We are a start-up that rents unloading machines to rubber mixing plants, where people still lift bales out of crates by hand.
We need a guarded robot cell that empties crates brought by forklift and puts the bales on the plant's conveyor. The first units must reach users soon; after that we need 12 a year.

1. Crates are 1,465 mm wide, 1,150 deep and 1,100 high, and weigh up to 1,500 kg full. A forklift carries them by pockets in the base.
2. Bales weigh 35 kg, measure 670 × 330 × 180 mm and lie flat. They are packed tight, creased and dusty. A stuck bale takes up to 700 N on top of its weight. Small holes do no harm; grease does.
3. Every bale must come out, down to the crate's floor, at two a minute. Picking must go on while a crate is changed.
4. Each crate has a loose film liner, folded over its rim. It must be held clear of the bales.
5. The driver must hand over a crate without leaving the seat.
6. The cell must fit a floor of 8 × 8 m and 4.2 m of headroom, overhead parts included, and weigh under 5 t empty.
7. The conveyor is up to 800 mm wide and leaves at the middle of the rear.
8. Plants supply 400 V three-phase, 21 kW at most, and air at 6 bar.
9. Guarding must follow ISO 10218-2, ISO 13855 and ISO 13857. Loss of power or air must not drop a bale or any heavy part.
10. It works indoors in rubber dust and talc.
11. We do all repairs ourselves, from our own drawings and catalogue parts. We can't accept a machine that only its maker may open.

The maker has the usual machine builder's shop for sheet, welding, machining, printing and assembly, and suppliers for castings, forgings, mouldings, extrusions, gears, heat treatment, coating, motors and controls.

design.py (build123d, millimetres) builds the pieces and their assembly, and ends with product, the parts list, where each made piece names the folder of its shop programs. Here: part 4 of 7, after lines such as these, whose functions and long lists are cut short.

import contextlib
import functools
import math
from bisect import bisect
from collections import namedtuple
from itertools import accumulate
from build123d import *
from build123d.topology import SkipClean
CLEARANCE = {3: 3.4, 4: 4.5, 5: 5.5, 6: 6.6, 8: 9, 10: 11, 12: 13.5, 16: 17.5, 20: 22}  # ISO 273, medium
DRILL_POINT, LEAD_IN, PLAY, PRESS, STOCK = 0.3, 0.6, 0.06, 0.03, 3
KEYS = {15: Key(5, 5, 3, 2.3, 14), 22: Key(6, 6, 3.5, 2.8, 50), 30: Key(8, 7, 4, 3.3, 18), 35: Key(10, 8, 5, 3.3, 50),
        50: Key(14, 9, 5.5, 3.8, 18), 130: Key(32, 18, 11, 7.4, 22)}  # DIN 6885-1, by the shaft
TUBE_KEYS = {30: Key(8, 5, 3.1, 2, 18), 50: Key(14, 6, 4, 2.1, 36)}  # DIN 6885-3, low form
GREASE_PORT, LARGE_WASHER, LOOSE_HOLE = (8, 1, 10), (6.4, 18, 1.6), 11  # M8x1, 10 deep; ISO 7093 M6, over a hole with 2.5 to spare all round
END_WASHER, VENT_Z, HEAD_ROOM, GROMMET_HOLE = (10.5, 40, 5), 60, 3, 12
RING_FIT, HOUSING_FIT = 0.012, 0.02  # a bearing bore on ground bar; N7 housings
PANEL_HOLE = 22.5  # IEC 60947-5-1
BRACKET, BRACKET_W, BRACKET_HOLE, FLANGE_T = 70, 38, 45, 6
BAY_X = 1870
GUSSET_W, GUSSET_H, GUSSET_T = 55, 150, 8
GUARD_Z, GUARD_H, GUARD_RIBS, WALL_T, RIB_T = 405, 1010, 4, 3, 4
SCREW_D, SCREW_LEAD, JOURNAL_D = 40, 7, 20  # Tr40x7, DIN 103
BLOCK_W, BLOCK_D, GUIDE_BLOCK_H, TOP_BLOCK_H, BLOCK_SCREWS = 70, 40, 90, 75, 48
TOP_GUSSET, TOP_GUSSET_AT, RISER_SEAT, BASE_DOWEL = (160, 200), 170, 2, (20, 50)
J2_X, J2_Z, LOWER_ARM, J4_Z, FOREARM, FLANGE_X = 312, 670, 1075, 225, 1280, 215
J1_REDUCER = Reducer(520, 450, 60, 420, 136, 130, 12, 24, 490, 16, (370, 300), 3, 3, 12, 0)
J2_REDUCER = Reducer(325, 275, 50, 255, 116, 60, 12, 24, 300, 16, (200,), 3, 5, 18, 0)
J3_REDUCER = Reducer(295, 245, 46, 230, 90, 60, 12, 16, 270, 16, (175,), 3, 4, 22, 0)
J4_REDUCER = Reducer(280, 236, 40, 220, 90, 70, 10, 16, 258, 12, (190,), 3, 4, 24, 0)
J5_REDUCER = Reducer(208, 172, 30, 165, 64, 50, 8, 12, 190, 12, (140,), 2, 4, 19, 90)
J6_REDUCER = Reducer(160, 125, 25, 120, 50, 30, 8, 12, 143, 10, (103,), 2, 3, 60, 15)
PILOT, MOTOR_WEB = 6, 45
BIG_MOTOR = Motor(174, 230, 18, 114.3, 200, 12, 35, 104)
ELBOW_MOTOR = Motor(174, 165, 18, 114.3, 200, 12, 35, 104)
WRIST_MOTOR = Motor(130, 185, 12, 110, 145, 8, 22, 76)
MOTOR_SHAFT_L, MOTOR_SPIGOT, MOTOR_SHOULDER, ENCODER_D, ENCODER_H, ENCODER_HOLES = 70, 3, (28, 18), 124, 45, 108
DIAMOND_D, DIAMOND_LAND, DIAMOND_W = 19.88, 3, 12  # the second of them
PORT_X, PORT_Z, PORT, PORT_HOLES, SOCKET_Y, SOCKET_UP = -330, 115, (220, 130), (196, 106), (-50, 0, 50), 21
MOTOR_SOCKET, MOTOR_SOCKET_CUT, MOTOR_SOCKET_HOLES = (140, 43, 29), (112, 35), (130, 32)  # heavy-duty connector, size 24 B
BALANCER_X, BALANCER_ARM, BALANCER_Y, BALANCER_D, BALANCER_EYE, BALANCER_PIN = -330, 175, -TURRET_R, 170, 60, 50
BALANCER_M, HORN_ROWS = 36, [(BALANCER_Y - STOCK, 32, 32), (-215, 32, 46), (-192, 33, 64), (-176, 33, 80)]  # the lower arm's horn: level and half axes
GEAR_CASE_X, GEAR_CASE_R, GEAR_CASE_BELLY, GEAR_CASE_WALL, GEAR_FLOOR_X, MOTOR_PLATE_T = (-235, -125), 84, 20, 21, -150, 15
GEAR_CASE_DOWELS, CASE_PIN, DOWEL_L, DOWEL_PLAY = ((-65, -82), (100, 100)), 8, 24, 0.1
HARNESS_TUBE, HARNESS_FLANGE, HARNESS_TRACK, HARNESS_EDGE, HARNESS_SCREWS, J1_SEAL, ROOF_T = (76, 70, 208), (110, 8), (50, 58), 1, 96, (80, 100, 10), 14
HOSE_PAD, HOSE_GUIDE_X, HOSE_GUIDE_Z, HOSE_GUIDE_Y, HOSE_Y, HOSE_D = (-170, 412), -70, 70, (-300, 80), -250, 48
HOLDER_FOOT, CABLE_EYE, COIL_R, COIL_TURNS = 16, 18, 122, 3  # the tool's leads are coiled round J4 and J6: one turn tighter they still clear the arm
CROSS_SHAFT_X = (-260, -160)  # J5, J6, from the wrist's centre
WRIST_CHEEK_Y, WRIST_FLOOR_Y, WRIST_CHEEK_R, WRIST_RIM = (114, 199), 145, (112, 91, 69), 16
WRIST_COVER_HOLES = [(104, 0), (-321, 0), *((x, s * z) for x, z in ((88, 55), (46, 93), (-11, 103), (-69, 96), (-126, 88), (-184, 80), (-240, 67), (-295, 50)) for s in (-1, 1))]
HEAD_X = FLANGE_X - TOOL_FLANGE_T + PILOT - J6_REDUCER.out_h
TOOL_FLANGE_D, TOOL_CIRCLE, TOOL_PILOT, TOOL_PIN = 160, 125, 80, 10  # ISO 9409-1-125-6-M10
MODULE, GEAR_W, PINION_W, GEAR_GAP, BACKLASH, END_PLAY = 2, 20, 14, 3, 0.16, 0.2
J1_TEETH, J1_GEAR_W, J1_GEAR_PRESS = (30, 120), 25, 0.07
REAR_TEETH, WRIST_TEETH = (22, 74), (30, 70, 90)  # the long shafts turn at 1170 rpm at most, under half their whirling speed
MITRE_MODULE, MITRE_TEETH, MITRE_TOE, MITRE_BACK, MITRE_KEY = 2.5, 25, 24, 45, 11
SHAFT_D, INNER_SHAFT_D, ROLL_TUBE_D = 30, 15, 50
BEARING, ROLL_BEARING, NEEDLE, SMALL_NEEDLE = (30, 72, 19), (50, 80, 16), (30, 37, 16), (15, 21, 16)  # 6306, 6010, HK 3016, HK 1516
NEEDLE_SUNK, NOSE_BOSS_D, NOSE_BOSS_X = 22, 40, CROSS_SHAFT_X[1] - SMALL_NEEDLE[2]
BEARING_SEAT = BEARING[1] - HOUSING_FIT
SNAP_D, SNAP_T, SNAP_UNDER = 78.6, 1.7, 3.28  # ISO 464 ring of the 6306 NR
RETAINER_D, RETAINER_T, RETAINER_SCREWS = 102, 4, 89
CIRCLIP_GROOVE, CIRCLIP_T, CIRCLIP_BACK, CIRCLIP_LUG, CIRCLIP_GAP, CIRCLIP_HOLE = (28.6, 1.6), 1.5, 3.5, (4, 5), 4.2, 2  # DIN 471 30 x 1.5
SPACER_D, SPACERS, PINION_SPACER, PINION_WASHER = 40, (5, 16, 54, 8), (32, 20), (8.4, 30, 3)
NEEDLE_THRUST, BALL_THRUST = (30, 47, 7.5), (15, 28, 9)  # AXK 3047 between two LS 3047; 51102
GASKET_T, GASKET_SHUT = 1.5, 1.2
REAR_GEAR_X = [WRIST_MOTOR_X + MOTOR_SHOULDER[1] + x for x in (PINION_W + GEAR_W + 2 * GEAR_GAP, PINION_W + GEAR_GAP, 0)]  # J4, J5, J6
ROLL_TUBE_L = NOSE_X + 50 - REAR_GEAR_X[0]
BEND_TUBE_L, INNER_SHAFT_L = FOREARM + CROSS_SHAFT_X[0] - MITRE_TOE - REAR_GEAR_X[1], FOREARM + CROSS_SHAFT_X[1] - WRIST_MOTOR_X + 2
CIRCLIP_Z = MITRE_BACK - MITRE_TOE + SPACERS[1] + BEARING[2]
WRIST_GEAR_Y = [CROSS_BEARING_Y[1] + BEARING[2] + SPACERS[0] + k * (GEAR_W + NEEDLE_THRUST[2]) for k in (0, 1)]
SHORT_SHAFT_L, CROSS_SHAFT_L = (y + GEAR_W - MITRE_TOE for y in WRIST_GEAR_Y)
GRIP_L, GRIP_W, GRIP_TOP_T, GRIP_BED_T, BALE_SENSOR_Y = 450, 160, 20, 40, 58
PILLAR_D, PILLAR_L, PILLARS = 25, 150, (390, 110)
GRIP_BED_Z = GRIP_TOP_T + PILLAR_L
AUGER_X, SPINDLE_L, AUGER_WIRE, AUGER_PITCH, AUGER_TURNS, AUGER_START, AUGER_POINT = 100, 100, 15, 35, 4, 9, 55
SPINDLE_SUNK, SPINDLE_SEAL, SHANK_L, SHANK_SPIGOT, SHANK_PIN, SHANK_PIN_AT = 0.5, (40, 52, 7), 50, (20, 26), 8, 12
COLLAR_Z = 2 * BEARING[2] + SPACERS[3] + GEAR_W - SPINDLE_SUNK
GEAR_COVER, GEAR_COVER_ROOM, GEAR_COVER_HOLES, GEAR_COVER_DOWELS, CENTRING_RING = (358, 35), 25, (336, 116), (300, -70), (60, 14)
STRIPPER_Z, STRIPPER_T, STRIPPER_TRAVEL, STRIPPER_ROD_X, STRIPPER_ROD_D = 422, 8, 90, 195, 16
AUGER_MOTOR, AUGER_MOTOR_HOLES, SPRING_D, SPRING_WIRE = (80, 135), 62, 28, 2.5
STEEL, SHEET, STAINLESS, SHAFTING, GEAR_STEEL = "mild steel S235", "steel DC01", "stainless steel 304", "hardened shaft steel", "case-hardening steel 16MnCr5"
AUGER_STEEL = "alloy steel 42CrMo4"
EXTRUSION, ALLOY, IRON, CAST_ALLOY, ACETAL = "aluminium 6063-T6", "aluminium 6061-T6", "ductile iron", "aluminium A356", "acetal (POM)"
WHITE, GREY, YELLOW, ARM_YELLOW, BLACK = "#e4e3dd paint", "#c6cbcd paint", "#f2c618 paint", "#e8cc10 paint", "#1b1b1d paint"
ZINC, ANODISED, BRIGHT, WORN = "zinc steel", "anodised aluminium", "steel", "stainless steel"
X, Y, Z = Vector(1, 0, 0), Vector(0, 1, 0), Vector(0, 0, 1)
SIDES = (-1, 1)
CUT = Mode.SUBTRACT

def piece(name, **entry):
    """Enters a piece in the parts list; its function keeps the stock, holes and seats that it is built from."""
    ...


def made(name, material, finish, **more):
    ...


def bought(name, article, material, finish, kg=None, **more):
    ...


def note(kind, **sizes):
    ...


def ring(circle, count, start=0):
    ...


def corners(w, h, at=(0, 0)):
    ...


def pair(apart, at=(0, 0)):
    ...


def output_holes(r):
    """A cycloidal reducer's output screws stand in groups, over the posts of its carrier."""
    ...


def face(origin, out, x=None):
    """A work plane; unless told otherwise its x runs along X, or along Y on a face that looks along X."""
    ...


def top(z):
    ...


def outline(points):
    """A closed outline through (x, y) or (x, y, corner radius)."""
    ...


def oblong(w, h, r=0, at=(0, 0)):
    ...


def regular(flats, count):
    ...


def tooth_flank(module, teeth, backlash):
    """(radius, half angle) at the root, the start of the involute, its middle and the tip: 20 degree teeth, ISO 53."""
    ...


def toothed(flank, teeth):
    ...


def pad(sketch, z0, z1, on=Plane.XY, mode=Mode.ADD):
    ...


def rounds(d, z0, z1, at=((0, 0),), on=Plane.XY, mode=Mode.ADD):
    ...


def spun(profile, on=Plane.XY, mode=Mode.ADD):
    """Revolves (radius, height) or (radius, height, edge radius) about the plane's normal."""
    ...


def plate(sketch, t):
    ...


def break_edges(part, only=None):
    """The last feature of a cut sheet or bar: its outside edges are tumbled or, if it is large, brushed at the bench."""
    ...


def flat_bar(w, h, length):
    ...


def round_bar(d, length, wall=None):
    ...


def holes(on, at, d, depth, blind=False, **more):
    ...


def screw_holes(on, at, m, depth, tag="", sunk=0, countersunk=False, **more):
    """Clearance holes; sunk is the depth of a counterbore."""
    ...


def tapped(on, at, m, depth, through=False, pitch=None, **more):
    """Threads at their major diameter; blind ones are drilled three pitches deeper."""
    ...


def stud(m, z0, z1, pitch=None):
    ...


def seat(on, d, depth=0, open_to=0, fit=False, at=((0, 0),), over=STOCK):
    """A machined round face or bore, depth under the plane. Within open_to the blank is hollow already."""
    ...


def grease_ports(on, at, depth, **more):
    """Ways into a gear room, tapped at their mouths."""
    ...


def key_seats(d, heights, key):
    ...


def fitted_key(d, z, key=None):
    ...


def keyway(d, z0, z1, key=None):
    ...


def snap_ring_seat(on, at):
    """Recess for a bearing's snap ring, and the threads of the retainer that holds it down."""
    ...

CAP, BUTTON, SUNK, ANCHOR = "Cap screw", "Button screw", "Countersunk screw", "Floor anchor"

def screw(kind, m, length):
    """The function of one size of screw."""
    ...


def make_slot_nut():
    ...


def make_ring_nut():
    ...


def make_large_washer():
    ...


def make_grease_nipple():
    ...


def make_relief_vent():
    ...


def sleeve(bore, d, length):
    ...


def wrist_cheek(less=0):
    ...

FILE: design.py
@made("Wrist cover", SHEET, ARM_YELLOW)
def make_wrist_cover():
    with BuildPart() as p:
        plate(wrist_cheek(), WALL_T)
        screw_holes(top(WALL_T), WRIST_COVER_HOLES, 6, WALL_T)
        break_edges(p.part)
    return p.part


@made("Wrist gasket", "rubber NBR", "black rubber")
def make_wrist_gasket():
    with BuildPart() as p:
        plate(wrist_cheek(), GASKET_T)
        pad(wrist_cheek(WRIST_RIM), 0, GASKET_T, mode=CUT)
        holes(top(GASKET_T), WRIST_COVER_HOLES, CLEARANCE[6], GASKET_T)
    return p.part


@made("Bearing retainer", STEEL, ZINC)
def make_bearing_retainer():
    """Its flats let two lie side by side."""
    with BuildPart() as p:
        with BuildSketch() as disc:
            Circle(RETAINER_D / 2)
            Rectangle(CROSS_SHAFT_X[1] - CROSS_SHAFT_X[0] - 4, 2 * RETAINER_D, mode=Mode.INTERSECT)
            Circle(BEARING[1] / 2 + 0.5, mode=CUT)
        plate(disc.sketch, RETAINER_T)
        screw_holes(top(RETAINER_T), ring(RETAINER_SCREWS, 4, 45), 4, RETAINER_T, countersunk=True)
    return p.part


@made("Connector plate", SHEET, BLACK)
def make_connector_plate():
    with BuildPart() as p:
        plate(oblong(*PORT, 8), WALL_T)
        screw_holes(top(WALL_T), corners(*PORT_HOLES), 6, WALL_T)
        holes(top(WALL_T), [(y, SOCKET_UP) for y in SOCKET_Y], PANEL_HOLE, WALL_T)
        pad(oblong(*MOTOR_SOCKET_CUT, 3, (0, -SOCKET_UP)), 0, WALL_T, mode=CUT)
        tapped(top(WALL_T), corners(*MOTOR_SOCKET_HOLES, (0, -SOCKET_UP)), 4, WALL_T, through=True)
    return p.part


@bought("Motor socket", "keyed heavy-duty panel connector size 24 B, 690 V, 20 contacts of 40 A, 12 for brakes, and earth", "aluminium", GREY, 0.45)
def make_motor_socket():
    w, h, high = MOTOR_SOCKET
    with BuildPart() as p:
        pad(oblong(w, h, 4), 0, 5)
        pad(oblong(w - 22, h, 4), 5, high)
        pad(oblong(*MOTOR_SOCKET_CUT, 3), 15, high, mode=CUT)
        pad(oblong(*(side - 2 for side in MOTOR_SOCKET_CUT), 3), -14, 0)
        screw_holes(top(5), corners(*MOTOR_SOCKET_HOLES), 4, 5)
    return p.part


def round_socket():
    with BuildPart() as p:
        pad(regular(30, 6), 0, 5)
        rounds(26, 5, 32)
        rounds(20, 22, 32, mode=CUT)
        stud(22, 0, -14)
    return p.part


@bought("Harness socket", "keyed circular panel connector M23, 630 V 30 A", "brass", "nickel", 0.12)
def make_harness_socket():
    return round_socket()


@bought("Signal socket", "keyed circular panel connector M23, 19 signal contacts, screened", "brass", "nickel", 0.1)
def make_signal_socket():
    return round_socket()


def holder(bore):
    with BuildPart() as p:
        pad(regular(17, 6), 0, HOLDER_FOOT - 2)
        rounds(bore + 12, -10, 10, [(0, HOLDER_FOOT + bore / 2)], Plane.YZ)
        rounds(bore, -10, 10, [(0, HOLDER_FOOT + bore / 2)], Plane.YZ, CUT)
        stud(8, 0, -12)
    return p.part

@bought("Hose holder", "hose clamp 48 on a stud M8", "aluminium", BLACK, 0.1)
def make_hose_holder():
    return holder(HOSE_D + 1)


@bought("Cable holder", "cable clamp 18 on a stud M8", "aluminium", BLACK, 0.04)
def make_cable_holder():
    return holder(CABLE_EYE)


@bought("Hose guide", "dress pack distributor for corrugated hose 48, with keyed sockets and foot", "aluminium", "#a9afb2 paint", 2.2)
def make_hose_guide():
    y0, y1 = HOSE_GUIDE_Y
    with BuildPart() as p:
        pad(oblong(130, 50, 6, (-27, 0)), 0, 8)
        pad(oblong(36, 50, 6, (HOSE_GUIDE_X, 0)), 8, HOSE_GUIDE_Z - 30)
        spun([(0, y0), (40, y0, 20), (40, y0 + 70), (36, y0 + 74), (36, y1 - 104), (42, y1 - 100), (42, y1, 10), (0, y1)], face((HOSE_GUIDE_X, 0, HOSE_GUIDE_Z), Y))
        rounds(HOSE_D + 12, 20, HOSE_GUIDE_Z, [(HOSE_GUIDE_X, HOSE_Y)])
        rounds(HOSE_D + 4, 20, HOSE_GUIDE_Z, [(HOSE_GUIDE_X, HOSE_Y)], mode=CUT)
        rounds(HOSE_D + 6, y0 + 10, y1, on=face((HOSE_GUIDE_X, 0, HOSE_GUIDE_Z), Y), mode=CUT)
        screw_holes(top(8), pair(50), 8, 8)
    return p.part


# ================================================================ arm: motors, reducers, balancer and bearings, as sold
def motor_stator(m):
    with BuildPart() as p:
        pad(oblong(m.side, m.side, m.side / 7), -m.flange, 0)
        pad(regular(m.side - 2, 8), -m.length, -m.flange)
        rounds(m.pilot - PLAY, 0, MOTOR_SPIGOT)
        rounds(24, 0, 18, on=face((m.side / 2 - 2, 0, 30 - m.length), X))  # power and brake plug
        rounds(m.rotor + 1, 45 - m.length, -20, mode=CUT)
        rounds(m.shaft + PLAY, 10 - m.length, MOTOR_SPIGOT, mode=CUT)
        screw_holes(face((0, 0, -m.flange), -Z), ring(m.circle, 4, 45), m.m, m.flange)
        tapped(face((0, 0, -m.length), -Z), pair(ENCODER_HOLES), 4, 8)
    return p.part


def motor_rotor(m):
    with BuildPart() as p:
        rounds(m.shaft, 11 - m.length, MOTOR_SHAFT_L)
        chamfer(p.edges().sort_by(Axis.Z)[-1], LEAD_IN)
        rounds(m.rotor, 45.5 - m.length, -20.5)
        fitted_key(m.shaft, 43.5)
        if m is WRIST_MOTOR:
            rounds(MOTOR_SHOULDER[0], MOTOR_SPIGOT + 1, MOTOR_SHOULDER[1])
            tapped(top(MOTOR_SHAFT_L), [(0, 0)], 8, 19)
    return p.part


BIG_SERVO = "AC servo motor 400 V 4.5 kW, 30 N m, 4500 rpm, brake 45 N m, shaft seal, for absolute encoder"
ELBOW_SERVO = "AC servo motor 400 V 3.5 kW, 22 N m, 4500 rpm, brake 35 N m, shaft seal, for absolute encoder"
WRIST_SERVO = "AC servo motor 400 V 2 kW, 10 N m, 4000 rpm, brake 12 N m, shaft seal, for absolute encoder"


@bought("Main motor stator", BIG_SERVO, "steel", BLACK, 20)
def make_main_motor_stator():
    return motor_stator(BIG_MOTOR)


@bought("Main motor rotor", BIG_SERVO, "steel", BRIGHT, 9)
def make_main_motor_rotor():
    return motor_rotor(BIG_MOTOR)


@bought("Elbow motor stator", ELBOW_SERVO, "steel", BLACK, 16)
def make_elbow_motor_stator():
    return motor_stator(ELBOW_MOTOR)


@bought("Elbow motor rotor", ELBOW_SERVO, "steel", BRIGHT, 7)
def make_elbow_motor_rotor():
    return motor_rotor(ELBOW_MOTOR)


@bought("Wrist motor stator", WRIST_SERVO, "steel", BLACK, 9)
def make_wrist_motor_stator():
    return motor_stator(WRIST_MOTOR)


@bought("Wrist motor rotor", WRIST_SERVO, "steel", BRIGHT, 4)
def make_wrist_motor_rotor():
    return motor_rotor(WRIST_MOTOR)


@bought("Encoder", "absolute multi-turn encoder in its cap, 5 V", "PC", "#b5182c plastic", 0.4)
def make_encoder():
    with BuildPart() as p:
        pad(regular(ENCODER_D, 8), 0, 10)
        extrude(top(10) * regular(ENCODER_D - 26, 8), ENCODER_H - 10, taper=10)
        rounds(16, 38, 58, on=face((0, 0, 24), (X - Y).normalized(), Z))  # signal plug
        screw_holes(top(10), pair(ENCODER_HOLES), 4, 10)
    return p.part


def reducer_case(r):
    with BuildPart() as p:
        pilot = (r.pilot - PLAY) / 2
        spun([(r.out / 2, -PILOT), (pilot - 1, -PILOT), (pilot, 1 - PILOT), (pilot, 0), (r.d / 2, 0), (r.d / 2, r.case_h, 2), (r.out / 2 + 4, r.case_h),
              (r.out / 2 + 4, r.out_h - PILOT - 4), (r.out / 2, r.out_h - PILOT - 4)])
        screw_holes(top(r.case_h), ring(r.case_circle, r.case_n), r.case_m, r.case_h)
    return p.part


def reducer_output(r):
    with BuildPart() as p:
        out = (r.out - PLAY) / 2
        spun([((r.bore + PLAY) / 2, -PILOT), (out, -PILOT), (out, r.out_h - 1), (out - 1, r.out_h), ((r.bore + PLAY) / 2, r.out_h)])
        rounds(r.bore + 8 + PLAY, 10 - PLAY, 20 + PLAY, mode=CUT)
        tapped(top(r.out_h), output_holes(r), r.out_m, 1.75 * r.out_m + 3)
    return p.part


def reducer_input(r, z0, z1, bore=0, keyed_to=None, key_at=None, key_seat_at=None):
    with BuildPart() as p:
        rounds(r.bore, z0, z1)
        chamfer(p.edges().filter_by(GeomType.CIRCLE), LEAD_IN)
        rounds(r.bore + 8, 10, 20)  # its bearing
        if bore:
            rounds(bore, z0, keyed_to or z1, mode=CUT)
        if keyed_to:
            keyway(round(bore), z0, keyed_to)
        elif key_seat_at:
            key_seats(r.bore, [key_seat_at], KEYS[r.bore])
        else:
            fitted_key(r.bore, key_at)
    return p.part


J1_GEAR = "hollow cycloidal reducer 50:1, 4900 N m, with main bearings and seals"
J2_GEAR = "cycloidal reducer 220:1, 4900 N m, with main bearings and seals"
J3_GEAR = "cycloidal reducer 200:1, 3720 N m, with main bearings and seals"
J4_GEAR = "hollow cycloidal reducer 39:1, 1500 N m, with seals and main bearings for a tilting moment of 5700 N m"  # 2600 at rest and 5300 at most in use
J5_GEAR = "hollow cycloidal reducer 13:1, 1000 N m, with main bearings and seals"
J6_GEAR = "cycloidal reducer 21:1, 500 N m, with main bearings and seals"
RATIOS = {"J1": 50, "J2": 220, "J3": 200, "J4": 39, "J5": 13, "J6": 21}  # with their gear stages: J1 200, J4 and J5 131, J6 91


@bought("J1 reducer case", J1_GEAR, "steel", "blackened steel", 36)
def make_j1_reducer_case():
    return reducer_case(J1_REDUCER)


@bought("J1 reducer output", J1_GEAR, "steel", BRIGHT, 112)
def make_j1_reducer_output():
    return reducer_output(J1_REDUCER)


@bought("J1 reducer input", J1_GEAR, "steel", BRIGHT)
def make_j1_reducer_input():
    return reducer_input(J1_REDUCER, -PILOT, J1_REDUCER.out_h + 5 + J1_GEAR_W, J1_SEAL[1], key_at=J1_REDUCER.out_h + 5 + J1_GEAR_W / 2)


@bought("J2 reducer case", J2_GEAR, "steel", "blackened steel", 13)
def make_j2_reducer_case():
    return reducer_case(J2_REDUCER)


@bought("J2 reducer output", J2_GEAR, "steel", BRIGHT, 43)
def make_j2_reducer_output():
    return reducer_output(J2_REDUCER)


@bought("J2 reducer input", J2_GEAR, "steel", BRIGHT)
def make_j2_reducer_input():
    return reducer_input(J2_REDUCER, 10 - MOTOR_WEB, J2_REDUCER.out_h - 10, BIG_MOTOR.shaft, keyed_to=MOTOR_SHAFT_L - MOTOR_WEB + 2)


@bought("J3 reducer case", J3_GEAR, "steel", "blackened steel", 9.8)
def make_j3_reducer_case():
    return reducer_case(J3_REDUCER)


@bought("J3 reducer output", J3_GEAR, "steel", BRIGHT, 28)
def make_j3_reducer_output():
    return reducer_output(J3_REDUCER)


@bought("J3 reducer input", J3_GEAR, "steel", BRIGHT)
def make_j3_reducer_input():
    return reducer_input(J3_REDUCER, 10 - MOTOR_WEB, J3_REDUCER.out_h - 10, ELBOW_MOTOR.shaft, keyed_to=MOTOR_SHAFT_L - MOTOR_WEB + 2)


@bought("J4 reducer case", J4_GEAR, "steel", "blackened steel", 8)
def make_j4_reducer_case():
    return reducer_case(J4_REDUCER)


@bought("J4 reducer output", J4_GEAR, "steel", BRIGHT, 21)
def make_j4_reducer_output():
    return reducer_output(J4_REDUCER)


@bought("J4 reducer input", J4_GEAR, "steel", BRIGHT)
def make_j4_reducer_input():
    return reducer_input(J4_REDUCER, -PILOT, J4_REDUCER.out_h - 5, ROLL_TUBE_D - PRESS, keyed_to=J4_REDUCER.out_h - 5)


@bought("J5 reducer case", J5_GEAR, "steel", "blackened steel", 3.3)
def make_j5_reducer_case():
    return reducer_case(J5_REDUCER)


@bought("J5 reducer output", J5_GEAR, "steel", BRIGHT, 10)
def make_j5_reducer_output():
    return reducer_output(J5_REDUCER)


@bought("J5 reducer input", J5_GEAR, "steel", BRIGHT)
def make_j5_reducer_input():
    return reducer_input(J5_REDUCER, WRIST_CHEEK_Y[0] - WRIST_GEAR_Y[0] - GEAR_W, WRIST_CHEEK_Y[0] - MITRE_BACK - NEEDLE_THRUST[2] - PLAY, NEEDLE[1], key_at=WRIST_CHEEK_Y[0] - WRIST_GEAR_Y[0] - GEAR_W / 2)


@bought("J6 reducer case", J6_GEAR, "steel", "blackened steel", 1.8)
def make_j6_reducer_case():
    return reducer_case(J6_REDUCER)


@bought("J6 reducer output", J6_GEAR, "steel", BRIGHT, 4.4)
def make_j6_reducer_output():
    return reducer_output(J6_REDUCER)


@bought("J6 reducer input", J6_GEAR, "steel", BRIGHT)
def make_j6_reducer_input():
    return reducer_input(J6_REDUCER, MITRE_TOE - HEAD_X, J6_REDUCER.out_h - 5, key_seat_at=MITRE_TOE + MITRE_KEY - HEAD_X)


BALANCER = "nitrogen spring balancer 170 x 330, pull type, stroke 170, 22 kN"  # takes 3850 of the 8500 N m on J2 at full reach and payload
BALANCER_SHUT = J2_X - BALANCER_ARM - BALANCER_X


def balancer_eye():
    rounds(2 * BALANCER_PIN, 0.2, BALANCER_EYE - 0.2)
    rounds(BALANCER_PIN + PLAY, 0, BALANCER_EYE, mode=CUT)


@bought("Balancer case", BALANCER, "steel", ARM_YELLOW, 48)
def make_balancer_case():
    with BuildPart() as p:
        spun([(0, 18), (24, 18), (24, 55), (BALANCER_D / 2, 55, 20), (BALANCER_D / 2, 385, 20), (32, 385), (32, 405), (18, 405), (18, 80), (0, 80)], face((0, 0, BALANCER_EYE / 2), X))
        balancer_eye()
    return p.part


@bought("Balancer rod", BALANCER, "steel", "chrome", 3.8)
def make_balancer_rod():
    with BuildPart() as p:
        rounds(36 - PLAY, 90 - BALANCER_SHUT, -18, on=face((0, 0, BALANCER_EYE / 2), X))
        balancer_eye()
    return p.part


@bought("Balancer pin", "shoulder screw 50 x 60, M36x2, 12.9, thread lock", "alloy steel", "blackened steel")
def make_balancer_pin():
    with BuildPart() as p:
        rounds(BALANCER_PIN, 0, BALANCER_EYE)
        rounds(BALANCER_PIN + 16, BALANCER_EYE, BALANCER_EYE + 18)
        pad(regular(22, 6), BALANCER_EYE + 6, BALANCER_EYE + 18, mode=CUT)
        stud(BALANCER_M, 0, -36)
    return p.part


def bearing_ring(size, outer):
    bore, d, width = size
    race = bore + (d - bore) / 3
    return sleeve(race + PLAY, d, width) if outer else sleeve(bore - RING_FIT, race, width)


@bought("Bearing 6306 outer", "ball bearing 6306-2RS C3, 30 x 72 x 19", "bearing steel", BRIGHT, 0.25)
def make_bearing_6306_outer():
    return bearing_ring(BEARING, True)


@bought("Bearing 6306 inner", "ball bearing 6306-2RS C3, 30 x 72 x 19", "bearing steel", BRIGHT, 0.1)
def make_bearing_6306_inner():
    return bearing_ring(BEARING, False)


OPEN_BEARING = "ball bearing 6306 C3, open, 30 x 72 x 19"  # lets the grease through to the J6 reducer


@bought("Bearing 6306 open outer", OPEN_BEARING, "bearing steel", BRIGHT, 0.25)
def make_bearing_6306_open_outer():
    return bearing_ring(BEARING, True)


@bought("Bearing 6306 open inner", OPEN_BEARING, "bearing steel", BRIGHT, 0.1)
def make_bearing_6306_open_inner():
    return bearing_ring(BEARING, False)


LOCATING_BEARING = "ball bearing 6306-2RS NR C3 with snap ring, 30 x 72 x 19"


@bought("Bearing 6306 NR outer", LOCATING_BEARING, "bearing steel", BRIGHT, 0.26)
def make_bearing_6306_nr_outer():
    high = BEARING[2] - SNAP_UNDER
    with BuildPart() as p:
        add(bearing_ring(BEARING, True))
        spun([(BEARING[1] / 2 - 1, high - SNAP_T), (SNAP_D / 2, high - SNAP_T), (SNAP_D / 2, high), (BEARING[1] / 2 - 1, high)])
    return p.part


@bought("Bearing 6306 NR inner", LOCATING_BEARING, "bearing steel", BRIGHT, 0.1)
def make_bearing_6306_nr_inner():
    return bearing_ring(BEARING, False)


@bought("Circlip", "shaft circlip DIN 471 30 x 1.5, groove 28.6 x 1.6", "spring steel", "blackened steel", flexible=True)
def make_circlip():
    inner, (wide, high) = CIRCLIP_GROOVE[0] / 2, CIRCLIP_LUG
    across = (CIRCLIP_GAP + wide) / 2
    with BuildPart() as p:
        with BuildSketch():
            with Locations((0, 0.2 * CIRCLIP_BACK)):
                Circle(inner + 0.8 * CIRCLIP_BACK)
            Rectangle(CIRCLIP_GAP + 2 * wide, inner + 2 * high, align=(Align.CENTER, Align.MAX))
            Circle(inner + high, mode=Mode.INTERSECT)
            Circle(inner, mode=CUT)
            Rectangle(CIRCLIP_GAP, inner + 2 * high, align=(Align.CENTER, Align.MAX), mode=CUT)
            with Locations(*pair(2 * across, (0, -math.sqrt((inner + high - CIRCLIP_HOLE) ** 2 - across ** 2)))):
                Circle(CIRCLIP_HOLE / 2, mode=CUT)  # for the pliers
        extrude(amount=CIRCLIP_T)
    return p.part


@bought("Spacer 5", "ground spacer sleeve 30 x 40 x 5", "steel", BRIGHT)
def make_spacer_5():
    return sleeve(SHAFT_D + PLAY, SPACER_D, SPACERS[0])


@bought("Spacer 8", "ground spacer sleeve 30 x 40 x 8", "steel", BRIGHT)
def make_spacer_8():
    return sleeve(SHAFT_D + PLAY, SPACER_D, SPACERS[3])


def keyed_spacer(shaft, d, length, key=None):
    with BuildPart() as p:
        add(sleeve(shaft + PLAY, d, length))
        keyway(shaft, 0, length, key)
    return p.part


@bought("J4 spacer", "ground spacer sleeve 50 x 59 x 22 with keyway", "steel", BRIGHT)
def make_j4_spacer():
    return keyed_spacer(ROLL_TUBE_D, ROLL_TUBE_D + 9, GEAR_FLOOR_X - REAR_GEAR_X[0] - GEAR_W, TUBE_KEYS[ROLL_TUBE_D])


@bought("Pinion spacer", "ground spacer sleeve 22 x 32 x 20 with keyway", "steel", BRIGHT)
def make_pinion_spacer():
    return keyed_spacer(WRIST_MOTOR.shaft, *PINION_SPACER)


@bought("Pinion washer", "shaft end washer 8.4 x 30 x 3", "steel", ZINC)
def make_pinion_washer():
    return sleeve(*PINION_WASHER)


@bought("J6 spacer", "ground spacer sleeve 15 x 25 x 70", "steel", BRIGHT)
def make_j6_spacer():
    return sleeve(INNER_SHAFT_D + PLAY, INNER_SHAFT_D + 10, CROSS_SHAFT_X[1] - CROSS_SHAFT_X[0] + MITRE_TOE - MITRE_BACK - BALL_THRUST[2])


@bought("Spacer 16", "ground spacer sleeve 30 x 40 x 16", "steel", BRIGHT)
def make_spacer_16():
    return sleeve(SHAFT_D + PLAY, SPACER_D, SPACERS[1])


@bought("Spacer 54", "ground spacer sleeve 30 x 40 x 54", "steel", BRIGHT)
def make_spacer_54():
    return sleeve(SHAFT_D + PLAY, SPACER_D, SPACERS[2])


@bought("Needle thrust bearing", "needle thrust cage AXK 3047 with two raceway washers LS 3047, 30 x 47 x 7.5", "bearing steel", BRIGHT)
def make_needle_thrust_bearing():
    return sleeve(NEEDLE_THRUST[0] + PLAY, *NEEDLE_THRUST[1:])


@bought("Ball thrust bearing", "thrust ball bearing 51102, 15 x 28 x 9", "bearing steel", BRIGHT)
def make_ball_thrust_bearing():
    return sleeve(BALL_THRUST[0] + PLAY, *BALL_THRUST[1:])  # its washers and balls are drawn as one


@bought("Thrust washer", "sintered bronze thrust washer 15 x 28 x 2.8", "bronze", "bronze")
def make_thrust_washer():
    """Bears only the J6 shaft's weight, when the forearm points down."""
    return sleeve(INNER_SHAFT_D + PLAY, BALL_THRUST[1], GEAR_GAP - END_PLAY)


@bought("J1 shaft seal", "radial shaft seal DIN 3760 A 80 x 100 x 10", "rubber NBR", "black rubber")
def make_j1_shaft_seal():
    return sleeve(*J1_SEAL)  # drawn as fitted, without the preload of its lip and rim


@bought("Bearing 6010 outer", "ball bearing 6010-2RS C3, 50 x 80 x 16", "bearing steel", BRIGHT, 0.17)
def make_bearing_6010_outer():
    return bearing_ring(ROLL_BEARING, True)


@bought("Bearing 6010 inner", "ball bearing 6010-2RS C3, 50 x 80 x 16", "bearing steel", BRIGHT, 0.08)
def make_bearing_6010_inner():
    return bearing_ring(ROLL_BEARING, False)


@bought("Needle bearing 30", "needle bearing HK 3016-2RS, 30 x 37 x 16", "bearing steel", BRIGHT)
def make_needle_bearing_30():
    return sleeve(NEEDLE[0] + PLAY, NEEDLE[1] + HOUSING_FIT, NEEDLE[2])


@bought("Needle bearing 15", "needle bearing HK 1516-2RS, 15 x 21 x 16", "bearing steel", BRIGHT)
def make_needle_bearing_15():
    return sleeve(SMALL_NEEDLE[0] + PLAY, SMALL_NEEDLE[1] + HOUSING_FIT, SMALL_NEEDLE[2])  # a drawn cup is oversize until it is pressed in


def mitre_gear(bore):
    """Straight bevel teeth that run to the origin, laid out on the back cone."""
    heel = MITRE_MODULE * MITRE_TEETH / 2
    cone = heel * math.sqrt(2)
    flank = [(math.tan(math.pi / 4 + math.atan((r - cone) / cone)), a * math.sqrt(2)) for r, a in tooth_flank(MITRE_MODULE, MITRE_TEETH * math.sqrt(2), BACKLASH)]
    with BuildPart() as p:
        loft([top(z) * toothed([(slope * z, a) for slope, a in flank], MITRE_TEETH) for z in (MITRE_TOE, heel)], ruled=True)
        rounds(48, heel, MITRE_BACK)
        rounds(bore - PRESS, 0, MITRE_BACK, mode=CUT)
        keyway(bore, 0, MITRE_BACK)
        note("teeth", teeth=MITRE_TEETH)
    return p.part


@bought("Mitre gear 30", "mitre bevel gear module 2.5, 25 teeth, hardened, bore 30", "steel", BRIGHT)
def make_mitre_gear_30():
    return mitre_gear(SHAFT_D)


@bought("Mitre gear 15", "mitre bevel gear module 2.5, 25 teeth, hardened, bore 15", "steel", BRIGHT)
def make_mitre_gear_15():
    return mitre_gear(INNER_SHAFT_D)


# ================================================================ arm: gears and shafts
def spur_gear(teeth, shaft, width=GEAR_W, keyed=True, press=PRESS):
    """Keyed, and pressed on its ground shaft."""
    r, c = (shaft - press) / 2, LEAD_IN
    with BuildPart() as p:
        pad(toothed(tooth_flank(MODULE, teeth, BACKLASH / 2), teeth), 0, width)
        spun([(0, 0), (r + c, 0), (r, c), (r, width - c), (r + c, width), (0, width)], mode=CUT)
        if keyed:
            keyway(shaft, 0, width)
        note("disc", d=MODULE * (teeth + 2), t=width, bore=2 * r, edge=0)
        note("teeth", module=MODULE, teeth=teeth, width=width)
    return p.part


@made("J1 pinion", GEAR_STEEL, BRIGHT)
def make_j1_pinion():
    return spur_gear(J1_TEETH[0], BIG_MOTOR.shaft, J1_GEAR_W)


@made("J1 centre gear", GEAR_STEEL, BRIGHT)
def make_j1_centre_gear():
    return spur_gear(J1_TEETH[1], J1_REDUCER.bore, J1_GEAR_W, press=J1_GEAR_PRESS)


@made("Motor gear", GEAR_STEEL, BRIGHT)
def make_motor_gear():
    return spur_gear(REAR_TEETH[0], WRIST_MOTOR.shaft, PINION_W)


@made("J4 gear", GEAR_STEEL, BRIGHT)
def make_j4_gear():
    return spur_gear(REAR_TEETH[1], ROLL_TUBE_D)


@made("J5 gear", GEAR_STEEL, BRIGHT)
def make_j5_gear():
    return spur_gear(REAR_TEETH[1], SHAFT_D)


@made("J6 gear", GEAR_STEEL, BRIGHT)
def make_j6_gear():
    return spur_gear(REAR_TEETH[1], INNER_SHAFT_D, PINION_W)


@made("Small gear", GEAR_STEEL, BRIGHT)
def make_small_gear():
    return spur_gear(WRIST_TEETH[0], SHAFT_D)


@made("Middle gear", GEAR_STEEL, BRIGHT)
def make_middle_gear():
    return spur_gear(WRIST_TEETH[1], SHAFT_D)


@made("Idler gear", GEAR_STEEL, BRIGHT)
def make_idler_gear():
    return spur_gear(WRIST_TEETH[1], NEEDLE[1], GEAR_W - END_PLAY, keyed=False)


@made("J5 input gear", GEAR_STEEL, BRIGHT)
def make_j5_input_gear():
    return spur_gear(WRIST_TEETH[2], J5_REDUCER.bore)


@made("Large gear", GEAR_STEEL, BRIGHT)
def make_large_gear():
    return spur_gear(WRIST_TEETH[2], SHAFT_D)


def keyed_shaft(d, length, keys, wall=None, edge=LEAD_IN, key=None):
    round_bar(d, length, wall)
    for z, s in ((0, 1), (length, -1)):
        spun([(d / 2 - edge, z), (d / 2, z), (d / 2, z + s * edge)], mode=CUT)
    key_seats(d, keys, key or (TUBE_KEYS if wall else KEYS)[d])


KEY_END, GROUND_EDGE = GEAR_W / 2 + 0.5, 0.4


@made("J4 drive tube", SHAFTING, BRIGHT)
def make_j4_drive_tube():
    with BuildPart() as p:
        keyed_shaft(ROLL_TUBE_D, ROLL_TUBE_L, (GEAR_W, ROLL_TUBE_L - 25), 8)
        rounds(NEEDLE[1] - HOUSING_FIT, 0, NEEDLE[2], mode=CUT)
    return p.part


@made("J5 drive tube", SHAFTING, BRIGHT)
def make_j5_drive_tube():
    with BuildPart() as p:
        keyed_shaft(SHAFT_D, BEND_TUBE_L, (MITRE_KEY, BEND_TUBE_L - KEY_END), 5, GROUND_EDGE)
        floor, wide = CIRCLIP_GROOVE
        spun([(floor / 2, 0), (SHAFT_D / 2, 0), (SHAFT_D / 2, wide), (floor / 2, wide)], top(CIRCLIP_Z), CUT)
        for end in (face((0, 0, 0), -Z), top(BEND_TUBE_L)):
            holes(end, [(0, 0)], SMALL_NEEDLE[1], NEEDLE_SUNK + SMALL_NEEDLE[2] + 2, blind=True, reamed=True)
    return p.part


@made("J6 drive shaft", SHAFTING, BRIGHT)
def make_j6_drive_shaft():
    with BuildPart() as p:
        keyed_shaft(INNER_SHAFT_D, INNER_SHAFT_L, (MITRE_TOE + MITRE_KEY, FOREARM + CROSS_SHAFT_X[1] - REAR_GEAR_X[2] - PINION_W / 2), edge=GROUND_EDGE)
    return p.part


@made("Short cross shaft", SHAFTING, BRIGHT)
def make_short_cross_shaft():
    with BuildPart() as p:
        keyed_shaft(SHAFT_D, SHORT_SHAFT_L, (MITRE_KEY, SHORT_SHAFT_L - KEY_END))
    return p.part


@made("Cross shaft", SHAFTING, BRIGHT)
def make_cross_shaft():
    with BuildPart() as p:
        keyed_shaft(SHAFT_D, CROSS_SHAFT_L, (MITRE_KEY, CROSS_SHAFT_L - KEY_END))
    return p.part


# ================================================================ gripper; the plates are cut from flat bar along z, with y toward the bale
GRIP_HOLDER = face((-GRIP_W / 2, 0, GRIP_L / 2 + 15), -X, Y)


@made("Gripper plate", ALLOY, ANODISED)
def make_gripper_plate():
    near, far = face((0, -GRIP_TOP_T / 2, GRIP_L / 2), -Y, Z), face((0, GRIP_TOP_T / 2, GRIP_L / 2), Y, Z)
    with BuildPart() as p:
        flat_bar(GRIP_W, GRIP_TOP_T, GRIP_L)
        screw_holes(far, ring(TOOL_CIRCLE, 6, 30), 10, GRIP_TOP_T, "flange")  # ISO 9409-1-125-6-M10
        holes(far, [(TOOL_CIRCLE / 2, 0)], TOOL_PIN, GRIP_TOP_T, reamed=True)
        screw_holes(near, corners(*PILLARS), 10, GRIP_TOP_T)
        seat(near, TOOL_PILOT - 2 * PRESS, PILOT, fit=True, over=0)
        tapped(GRIP_HOLDER, [(0, 0)], 8, 14)
        break_edges(p.part)
    return p.part


@made("Centring ring", "steel C45", "blackened steel")
def make_centring_ring():
    (bore, t), r, c = CENTRING_RING, (TOOL_PILOT - PRESS) / 2, LEAD_IN  # ISO 9409-1-125-6-M10
    with BuildPart() as p:
        spun([(bore / 2 + c, 0), (r - c, 0), (r, c), (r, t - c), (r - c, t), (bore / 2 + c, t), (bore / 2, t - c), (bore / 2, c)])
        note("disc", d=2 * r, t=t, bore=bore, edge=c)
    return p.part


def dowel(d, length=DOWEL_L):
    with BuildPart() as p:
        rounds(d, 0, length)
        chamfer(p.edges().filter_by(GeomType.CIRCLE), LEAD_IN)
    return p.part


@piece("Flange dowel", bought=f"ISO2338 {TOOL_PIN}x{DOWEL_L}")
def make_flange_dowel():
    return dowel(TOOL_PIN)


@piece("Gear case dowel", bought=f"ISO2338 {CASE_PIN}x{DOWEL_L}")
def make_gear_case_dowel():
    return dowel(CASE_PIN)


@piece("Base dowel", bought=f"ISO2338 {BASE_DOWEL[0]}x{BASE_DOWEL[1]}")
def make_base_dowel():
    return dowel(*BASE_DOWEL)


@bought("Diamond pin", f"hardened diamond locating pin {BASE_DOWEL[0]} x {BASE_DOWEL[1]}, press shank, head {DIAMOND_D} with lands of {DIAMOND_LAND}", "bearing steel", BRIGHT)
def make_diamond_pin():
    """Relieved along x, toward the round dowel, so that it only clocks the arm."""
    d, length = BASE_DOWEL
    half = [(DIAMOND_LAND / 2, -d), (DIAMOND_LAND / 2, 1 - d / 2), (DIAMOND_W / 2, 0), (DIAMOND_LAND / 2, d / 2 - 1), (DIAMOND_LAND / 2, d), (d, d), (d, -d)]
    with BuildPart() as p:
        add(dowel(DIAMOND_D, length))
        add(dowel(d + HOUSING_FIT, length / 2))
        for s in SIDES:
            pad(outline([(s * x, y) for x, y in half]), length / 2, length, mode=CUT)
    return p.part


@made("Gripper pillar", ALLOY, ANODISED)
def make_gripper_pillar():
    with BuildPart() as p:
        round_bar(PILLAR_D, PILLAR_L)
        tapped(top(PILLAR_L), [(0, 0)], 10, 23)
        tapped(face((0, 0, 0), -Z), [(0, 0)], 10, 23)
    return p.part


@made("Gripper bed", ALLOY, ANODISED)
def make_gripper_bed():
    far = face((0, GRIP_BED_T / 2, GRIP_L / 2), Y, Z)
    near = face((0, -GRIP_BED_T / 2, GRIP_L / 2), -Y, Z)
    with BuildPart() as p:
        flat_bar(GRIP_W, GRIP_BED_T, GRIP_L)
        seat(near, BEARING[1] - 10, GRIP_BED_T + 0.5, at=pair(2 * AUGER_X), over=0)
        seat(near, BEARING_SEAT, 2 * BEARING[2] - 1, BEARING[1] - 10, True, pair(2 * AUGER_X), over=0)
        snap_ring_seat(near, pair(2 * AUGER_X))
        seat(near, 50, GRIP_BED_T + 0.5, fit=True, over=0)
        screw_holes(far, corners(*PILLARS), 10, GRIP_BED_T)
        screw_holes(far, corners(AUGER_MOTOR_HOLES, AUGER_MOTOR_HOLES), 6, GRIP_BED_T, "motor", sunk=10)
        holes(far, pair(2 * STRIPPER_ROD_X), JOURNAL_D, GRIP_BED_T, reamed=True)
        tapped(far, corners(*GEAR_COVER_HOLES), 6, 12)
        holes(far, pair(GEAR_COVER_DOWELS[0], (0, GEAR_COVER_DOWELS[1])), CASE_PIN, 14, blind=True, reamed=True)
        break_edges(p.part)
    return p.part


@made("Gear cover", ALLOY, ANODISED)
def make_gear_cover():
    """Shuts the gears and their grease away from bale and liner."""
    length, t = GEAR_COVER
    near, far = face((0, -t / 2, length / 2), -Y, Z), face((0, t / 2, length / 2), Y, Z)
    with BuildPart() as p:
        flat_bar(GRIP_W, t, length)
        for teeth, spots in zip(WRIST_TEETH, ([(0, 0)], pair(2 * AUGER_X))):
            seat(near, MODULE * (teeth + 4), GEAR_COVER_ROOM, at=spots, over=0)
        seat(far, SPINDLE_SEAL[0] + 4, t - GEAR_COVER_ROOM + 0.5, at=pair(2 * AUGER_X), over=0)
        seat(far, SPINDLE_SEAL[1], SPINDLE_SEAL[2], SPINDLE_SEAL[0], True, pair(2 * AUGER_X), over=0)
        screw_holes(far, corners(*GEAR_COVER_HOLES), 6, t, sunk=20)
        screw_holes(near, pair(BLOCK_SCREWS, (0, -BALE_SENSOR_Y)), 6, t, "sensor", sunk=20)
        holes(near, pair(GEAR_COVER_DOWELS[0], (0, -GEAR_COVER_DOWELS[1])), CASE_PIN + DOWEL_PLAY, 14, blind=True)
        grease_ports(far, [(0, -20), (AUGER_X, -50)], t - GEAR_COVER_ROOM)
        break_edges(p.part, p.faces().filter_by(GeomType.PLANE).filter_by(Axis.Y, reverse=True).edges())
    return p.part


@bought("Spindle seal", "radial shaft seal DIN 3760 A 40 x 52 x 7", "rubber NBR", "black rubber")
def make_spindle_seal():
    return sleeve(*SPINDLE_SEAL)  # drawn as fitted


def stepped_shaft(thin, thick, step, length):
    c = LEAD_IN
    spun([(0, 0), (thin / 2 - c, 0), (thin / 2, c), (thin / 2, step), (thick / 2, step), (thick / 2, length - c), (thick / 2 - c, length), (0, length)])
    note("stock", thin=thin, thick=thick, step=step, length=length)


@made("Auger spindle", AUGER_STEEL, "blackened steel")
def make_auger_spindle():
    d = SPINDLE_SEAL[0]
    with BuildPart() as p:
        stepped_shaft(SHAFT_D, d, COLLAR_Z, SPINDLE_L)
        key_seats(SHAFT_D, (COLLAR_Z - KEY_END,), KEYS[SHAFT_D])
        tapped(face((0, 0, 0), -Z), [(0, 0)], 10, 23)
        holes(face((0, d / 2, SPINDLE_L - SHANK_PIN_AT), Y), [(0, 0)], SHANK_PIN, d)
        holes(top(SPINDLE_L), [(0, 0)], SHANK_SPIGOT[0], SHANK_SPIGOT[1] + 2, blind=True, reamed=True)
    return p.part


@made("Auger shank", AUGER_STEEL, "blackened steel")
def make_auger_shank():
    """A worn auger comes out with its shank once the cross pin is driven out."""
    d, spigot = SHANK_SPIGOT
    with BuildPart() as p:
        stepped_shaft(d - 2 * PLAY, SHAFT_D, spigot, spigot + SHANK_L)
        holes(face((0, d / 2, spigot - SHANK_PIN_AT), Y), [(0, 0)], SHANK_PIN, d)
    return p.part


@bought("Shank pin", "slotted spring pin ISO 8752 8 x 40", "spring steel", "blackened steel")
def make_shank_pin():
    return sleeve(5, SHANK_PIN, SPINDLE_SEAL[0])  # drawn as fitted, with its slot shut


@bought("End washer", "shaft end washer 10.5 x 40 x 5", "steel", ZINC)
def make_end_washer():
    return sleeve(*END_WASHER)


AUGER_TIP = Plane(((SHAFT_D + AUGER_WIRE) / 2, -0.5, AUGER_PITCH * AUGER_TURNS + AUGER_WIRE / 2), Y.rotate(Axis.X, AUGER_POINT), X)
AUGER_BEVEL = (-28, 4, 12)  # from and to along it, and the room under it


@made("Auger", AUGER_STEEL, "blackened steel")
def make_auger():
    """Bevelled from the spindle's side, so that the wire ends in a point of 40 degrees which meets the bale first."""
    start, end, room = AUGER_BEVEL
    with BuildPart() as p:
        with BuildLine():
            Helix(AUGER_PITCH, AUGER_PITCH * AUGER_TURNS, AUGER_TIP.origin.X)
        with BuildSketch(Plane.XZ), Locations((AUGER_TIP.origin.X, 0)):
            Circle(AUGER_WIRE / 2)
        sweep(is_frenet=True)
        pad(outline([(start, 0), (end, 0), (end, -room), (start, -room)]), -AUGER_WIRE, AUGER_WIRE, AUGER_TIP, CUT)
    return p.part


AUGER_DRIVE = "planetary AC servo gear motor 400 V 750 W, 38 N m, 175 rpm, with encoder"


@bought("Auger motor", AUGER_DRIVE, "aluminium", BLACK, 3.2)
def make_auger_motor():
    side, length = AUGER_MOTOR
    with BuildPart() as p:
        pad(oblong(side, side, 8), -length, 0)
        rounds(50 - PLAY, 0, 20)
        rounds(SHAFT_D + PLAY, -40, 20, mode=CUT)
        tapped(top(0), corners(AUGER_MOTOR_HOLES, AUGER_MOTOR_HOLES), 6, 12)
    return p.part


@bought("Auger motor shaft", AUGER_DRIVE, "steel", BRIGHT)
def make_auger_motor_shaft():
    with BuildPart() as p:
        rounds(SHAFT_D, -39.5, GRIP_BED_T + 3 + GEAR_W)
        fitted_key(SHAFT_D, GRIP_BED_T + 3 + GEAR_W / 2)
    return p.part


@made("Stripper", STAINLESS, WORN)
def make_stripper():
    with BuildPart() as p:
        plate(oblong(GRIP_L, GRIP_W + 60, 20), STRIPPER_T)
        rounds(SHAFT_D + 2 * AUGER_WIRE + 10, 0, STRIPPER_T, pair(2 * AUGER_X), mode=CUT)
        rounds(30, 0, STRIPPER_T, [(0, BALE_SENSOR_Y)], mode=CUT)
        screw_holes(top(STRIPPER_T), pair(2 * STRIPPER_ROD_X), 8, STRIPPER_T, countersunk=True)
        break_edges(p.part, p.edges().filter_by(lambda edge: not edge.is_closed or edge.radius > AUGER_WIRE))  # its windows too
    return p.part


@made("Stripper rod", SHAFTING, BRIGHT)
def make_stripper_rod():
    length = STRIPPER_Z - GRIP_BED_Z
    with BuildPart() as p:
        round_bar(STRIPPER_ROD_D, length)
        tapped(top(length), [(0, 0)], 8, 18)
        tapped(face((0, 0, 0), -Z), [(0, 0)], 8, 18)
    return p.part


@made("Stripper stop", ALLOY, ANODISED)
def make_stripper_stop():
    length = PILLAR_L - STRIPPER_TRAVEL
    with BuildPart() as p:
        round_bar(PILLAR_D, length)
        screw_holes(top(length), [(0, 0)], 8, length, sunk=length - 25)
    return p.part


@bought("Stripper bush", "sintered bronze bush 16 x 20 x 40", "bronze", "bronze")
def make_stripper_bush():
    return sleeve(STRIPPER_ROD_D + PLAY, JOURNAL_D + PRESS, GRIP_BED_T)


SPRING_L, SPRING_FREE, SPRING_COILS = STRIPPER_Z - GRIP_BED_Z - GRIP_BED_T, 260, 24


@made("Stripper spring", "spring steel", BRIGHT)
def make_stripper_spring():
    with BuildPart() as p:
        rounds(SPRING_D, 0, SPRING_L)
        rounds(SPRING_D - 2 * SPRING_WIRE, 0, SPRING_L, mode=CUT)
    return p.part


# ================================================================ putting it together: each call places copies and enters their step in the order
COPIES, ORDER, JOINS, MOUNTED, SLOT_NUTS = {}, [], [], [], {}
BODIES, BENCH, ON = {"floor": []}, [ORDER], ["floor"]
JOINTS, COUPLES, DRIVES, STOPS, LOOPS, FOLLOWERS, SLINGS, SPRINGS, TOOLS, CABLES = ([] for _ in range(10))


def at(origin, z=Z, x=None):
    return face(origin, z, x).location


def along(z):
    return Pos(0, 0, z)


def point(place, spot=(0, 0, 0)):
    return (place * Pos(spot)).position


def way(place, local=Z):
    return point(place, local) - place.position


def plain(vector):
    return [round(v, 6) for v in vector]


def where(copy):
    return COPIES[copy][1]

def enter(make, place, body=None):
    name = f"{make.name}-{1 + sum(m is make for m, _ in COPIES.values())}"
    COPIES[name] = (make, place)
    BODIES.setdefault(body or ON[-1], []).append(name)
    return name


def step(names, come, travel, before=None):
    """before: a move, or a list of them, that leads to the start of the last one, counted outward."""
    earlier = [before] if isinstance(before, Vector) else before
    BENCH[-1].append({"put": names, **({"path": [plain(move) for move in (come * travel, *earlier)]} if earlier else {"from": plain(come), "travel": travel})})


def join(name, **joins):
    JOINS.extend([name, other, kind] for kind, others in joins.items() for other in ([others] if isinstance(others, str) else others))


def put(make, place, come=None, travel=60, before=None, **joins):
    """One copy; it comes along its own z unless told otherwise."""
    name = enter(make, place)
    step([name], come or way(place), travel, before)
    join(name, **joins)
    return name


def put_unit(parts, come, travel):
    """The parts (function, place[, body]) of one bought unit."""
    names = [enter(*part) for part in parts]
    step(names, come, travel)
    return names


@contextlib.contextmanager
def moving(body):
    ON.append(body)
    yield body
    ON.pop()


@contextlib.contextmanager
def aside(name, come, travel, before=None):
    BENCH.append([])
    yield
    steps = BENCH.pop()
    BENCH[-1].append({"group": name, "steps": steps})
    step(["@" + name], come, travel, before)


def features(copy):
    make = COPIES[copy][0]
    make()
    return make.features


def screw_seats(copy, tag="", far=False):
    """(thread, place) of a screw in each clearance hole of a copy; far: from the other side."""
    return [(f["screw"], where(copy) * at(f["at"] + f["into"] * (f["depth"] if far else f["sunk"]), f["into"] * (1 if far else -1)))
            for f in features(copy) if f.get("screw") and f["tag"] == tag]


def fasten(copy, kind, length, tag="", far=False, room=2, singly=False):
    """room: how deep the seats lie behind what surrounds them."""
    names, batches = [enter(screw(kind, m, length), place) for m, place in screw_seats(copy, tag, far)], {}
    for name in names:
        batches.setdefault(name if singly else tuple(plain(way(where(name)))), []).append(name)
    for batch in batches.values():
        step(batch, way(where(batch[0])), length + room)
    return names


def fasten_on_washers(copy, length):
    seats = screw_seats(copy)
    out = way(seats[0][1])
    step([enter(make_large_washer, place) for _, place in seats], out, 10)
    step([enter(screw(CAP, m, length), place * along(LARGE_WASHER[2])) for m, place in seats], out, length + 2)


FILL_AND_VENT = [make_grease_nipple, make_relief_vent]  # old grease is pressed out where the vent sits


def close_ports(copy, makes):
    for f, make in zip([f for f in features(copy) if f.get("port")], makes, strict=True):
        put(make, where(copy) * Plane(f["at"], z_dir=-f["into"]).location, travel=20)


def anchor(copy, length, tag="", room=2):
    MOUNTED.extend([copy, *fasten(copy, ANCHOR, length, tag, room=room, singly=True)])


def put_profile(make, place, come, travel):
    """A profile, with the nuts that are slid into its slots beforehand."""
    name = enter(make, place)
    SLOT_NUTS[name] = []
    with aside(f"{name} with nuts", come, travel):
        step([name], Z, 10)
        step(SLOT_NUTS[name], way(place), round(make().bounding_box().size.Z) + 20)
    return name


@functools.cache
def extent(make):
    return make().bounding_box()


def fasten_in_slots(copy, kind=CAP, length=16, grip=FLANGE_T, tag="", far=False, room=50):
    for name in fasten(copy, kind, length, tag, far, room):
        tip = point(where(name), (0, 0, -length))
        for bar, nuts in SLOT_NUTS.items():
            box, spot = extent(COPIES[bar][0]), point(where(bar).inverse(), tip)
            if all(low < v < high for low, v, high in zip(box.min, spot, box.max)):
                nuts.append(enter(make_slot_nut, at(point(where(name), (0, 0, -grip)), way(where(name)), way(where(bar)))))


def joint(name, kind, on, place, span=None, axis=Z, moves=None, **more):
    JOINTS.append({"name": name, "type": kind, "on": on, "moves": moves or name, "at": plain(place.position), "axis": plain(way(place, axis)), **({"range": list(span)} if span else {}), **more})


def drive(name, by, rated, peak, speed, brake=True, **more):
    DRIVES.append({"joint": name, "by": list(by), "rated": rated, "peak": peak, "speed": speed, "brake": brake, **more})


def couple(follows, driver, ratio, between, **more):
    # each wheel follows one joint here; in the wrist the J5 train also turns with J4, and the J6 train with J4 and J5
    COUPLES.append({"follows": follows, "drive": driver, "ratio": ratio, "between": between, **more})


def cable(d, *through, finish="black rubber", bend=5):
    """From corner to corner, rounded over bend diameters; a body's name among them holds for the points after it."""
    spots, body = [], "floor"
    for each in through:
        if isinstance(each, str):
            body = each
        elif not spots or (Vector(each) - spots[-1][1]).length > 1:
            spots.append((body, Vector(each)))
    marks = []
    for k, ((first, a), (second, b)) in enumerate(zip(spots, spots[1:])):
        ahead, turns = (b - a).normalized(), (k > 0, k < len(spots) - 2)
        reach = min(bend * d, (b - a).length / max(sum(turns), 1))
        ends = [(first, a + ahead * reach * turns[0]), (second, b - ahead * reach * turns[1])]
        marks += [[body, [round(v, 1) for v in p], plain(ahead)] for body, p in ends[:1 + ((ends[1][1] - ends[0][1]).length > 1)]]
    CABLES.append({"d": d, "finish": finish, "through": marks})


def panel_part(make, place, t, make_back=make_ring_nut, before=None):
    """A part that is held in a panel t thick by what is screwed on from behind."""
    name = put(make, place)
    put(make_back, place * at((0, 0, -t), -Z), travel=50, before=before)
    return name


def gussets(make, place, half, ways, welded, t=GUSSET_T):
    for out in ways:
        put(make, place * at(out * half - out.cross(Z) * (t / 2), out.cross(Z), out), (way(place, out) + way(place)).normalized(), weld=welded)


# ---------------------------------------------------------------- bays
BAYS = {1: Pos(BAY_X, 0, 0), 2: Pos(-BAY_X, 0, 0)}
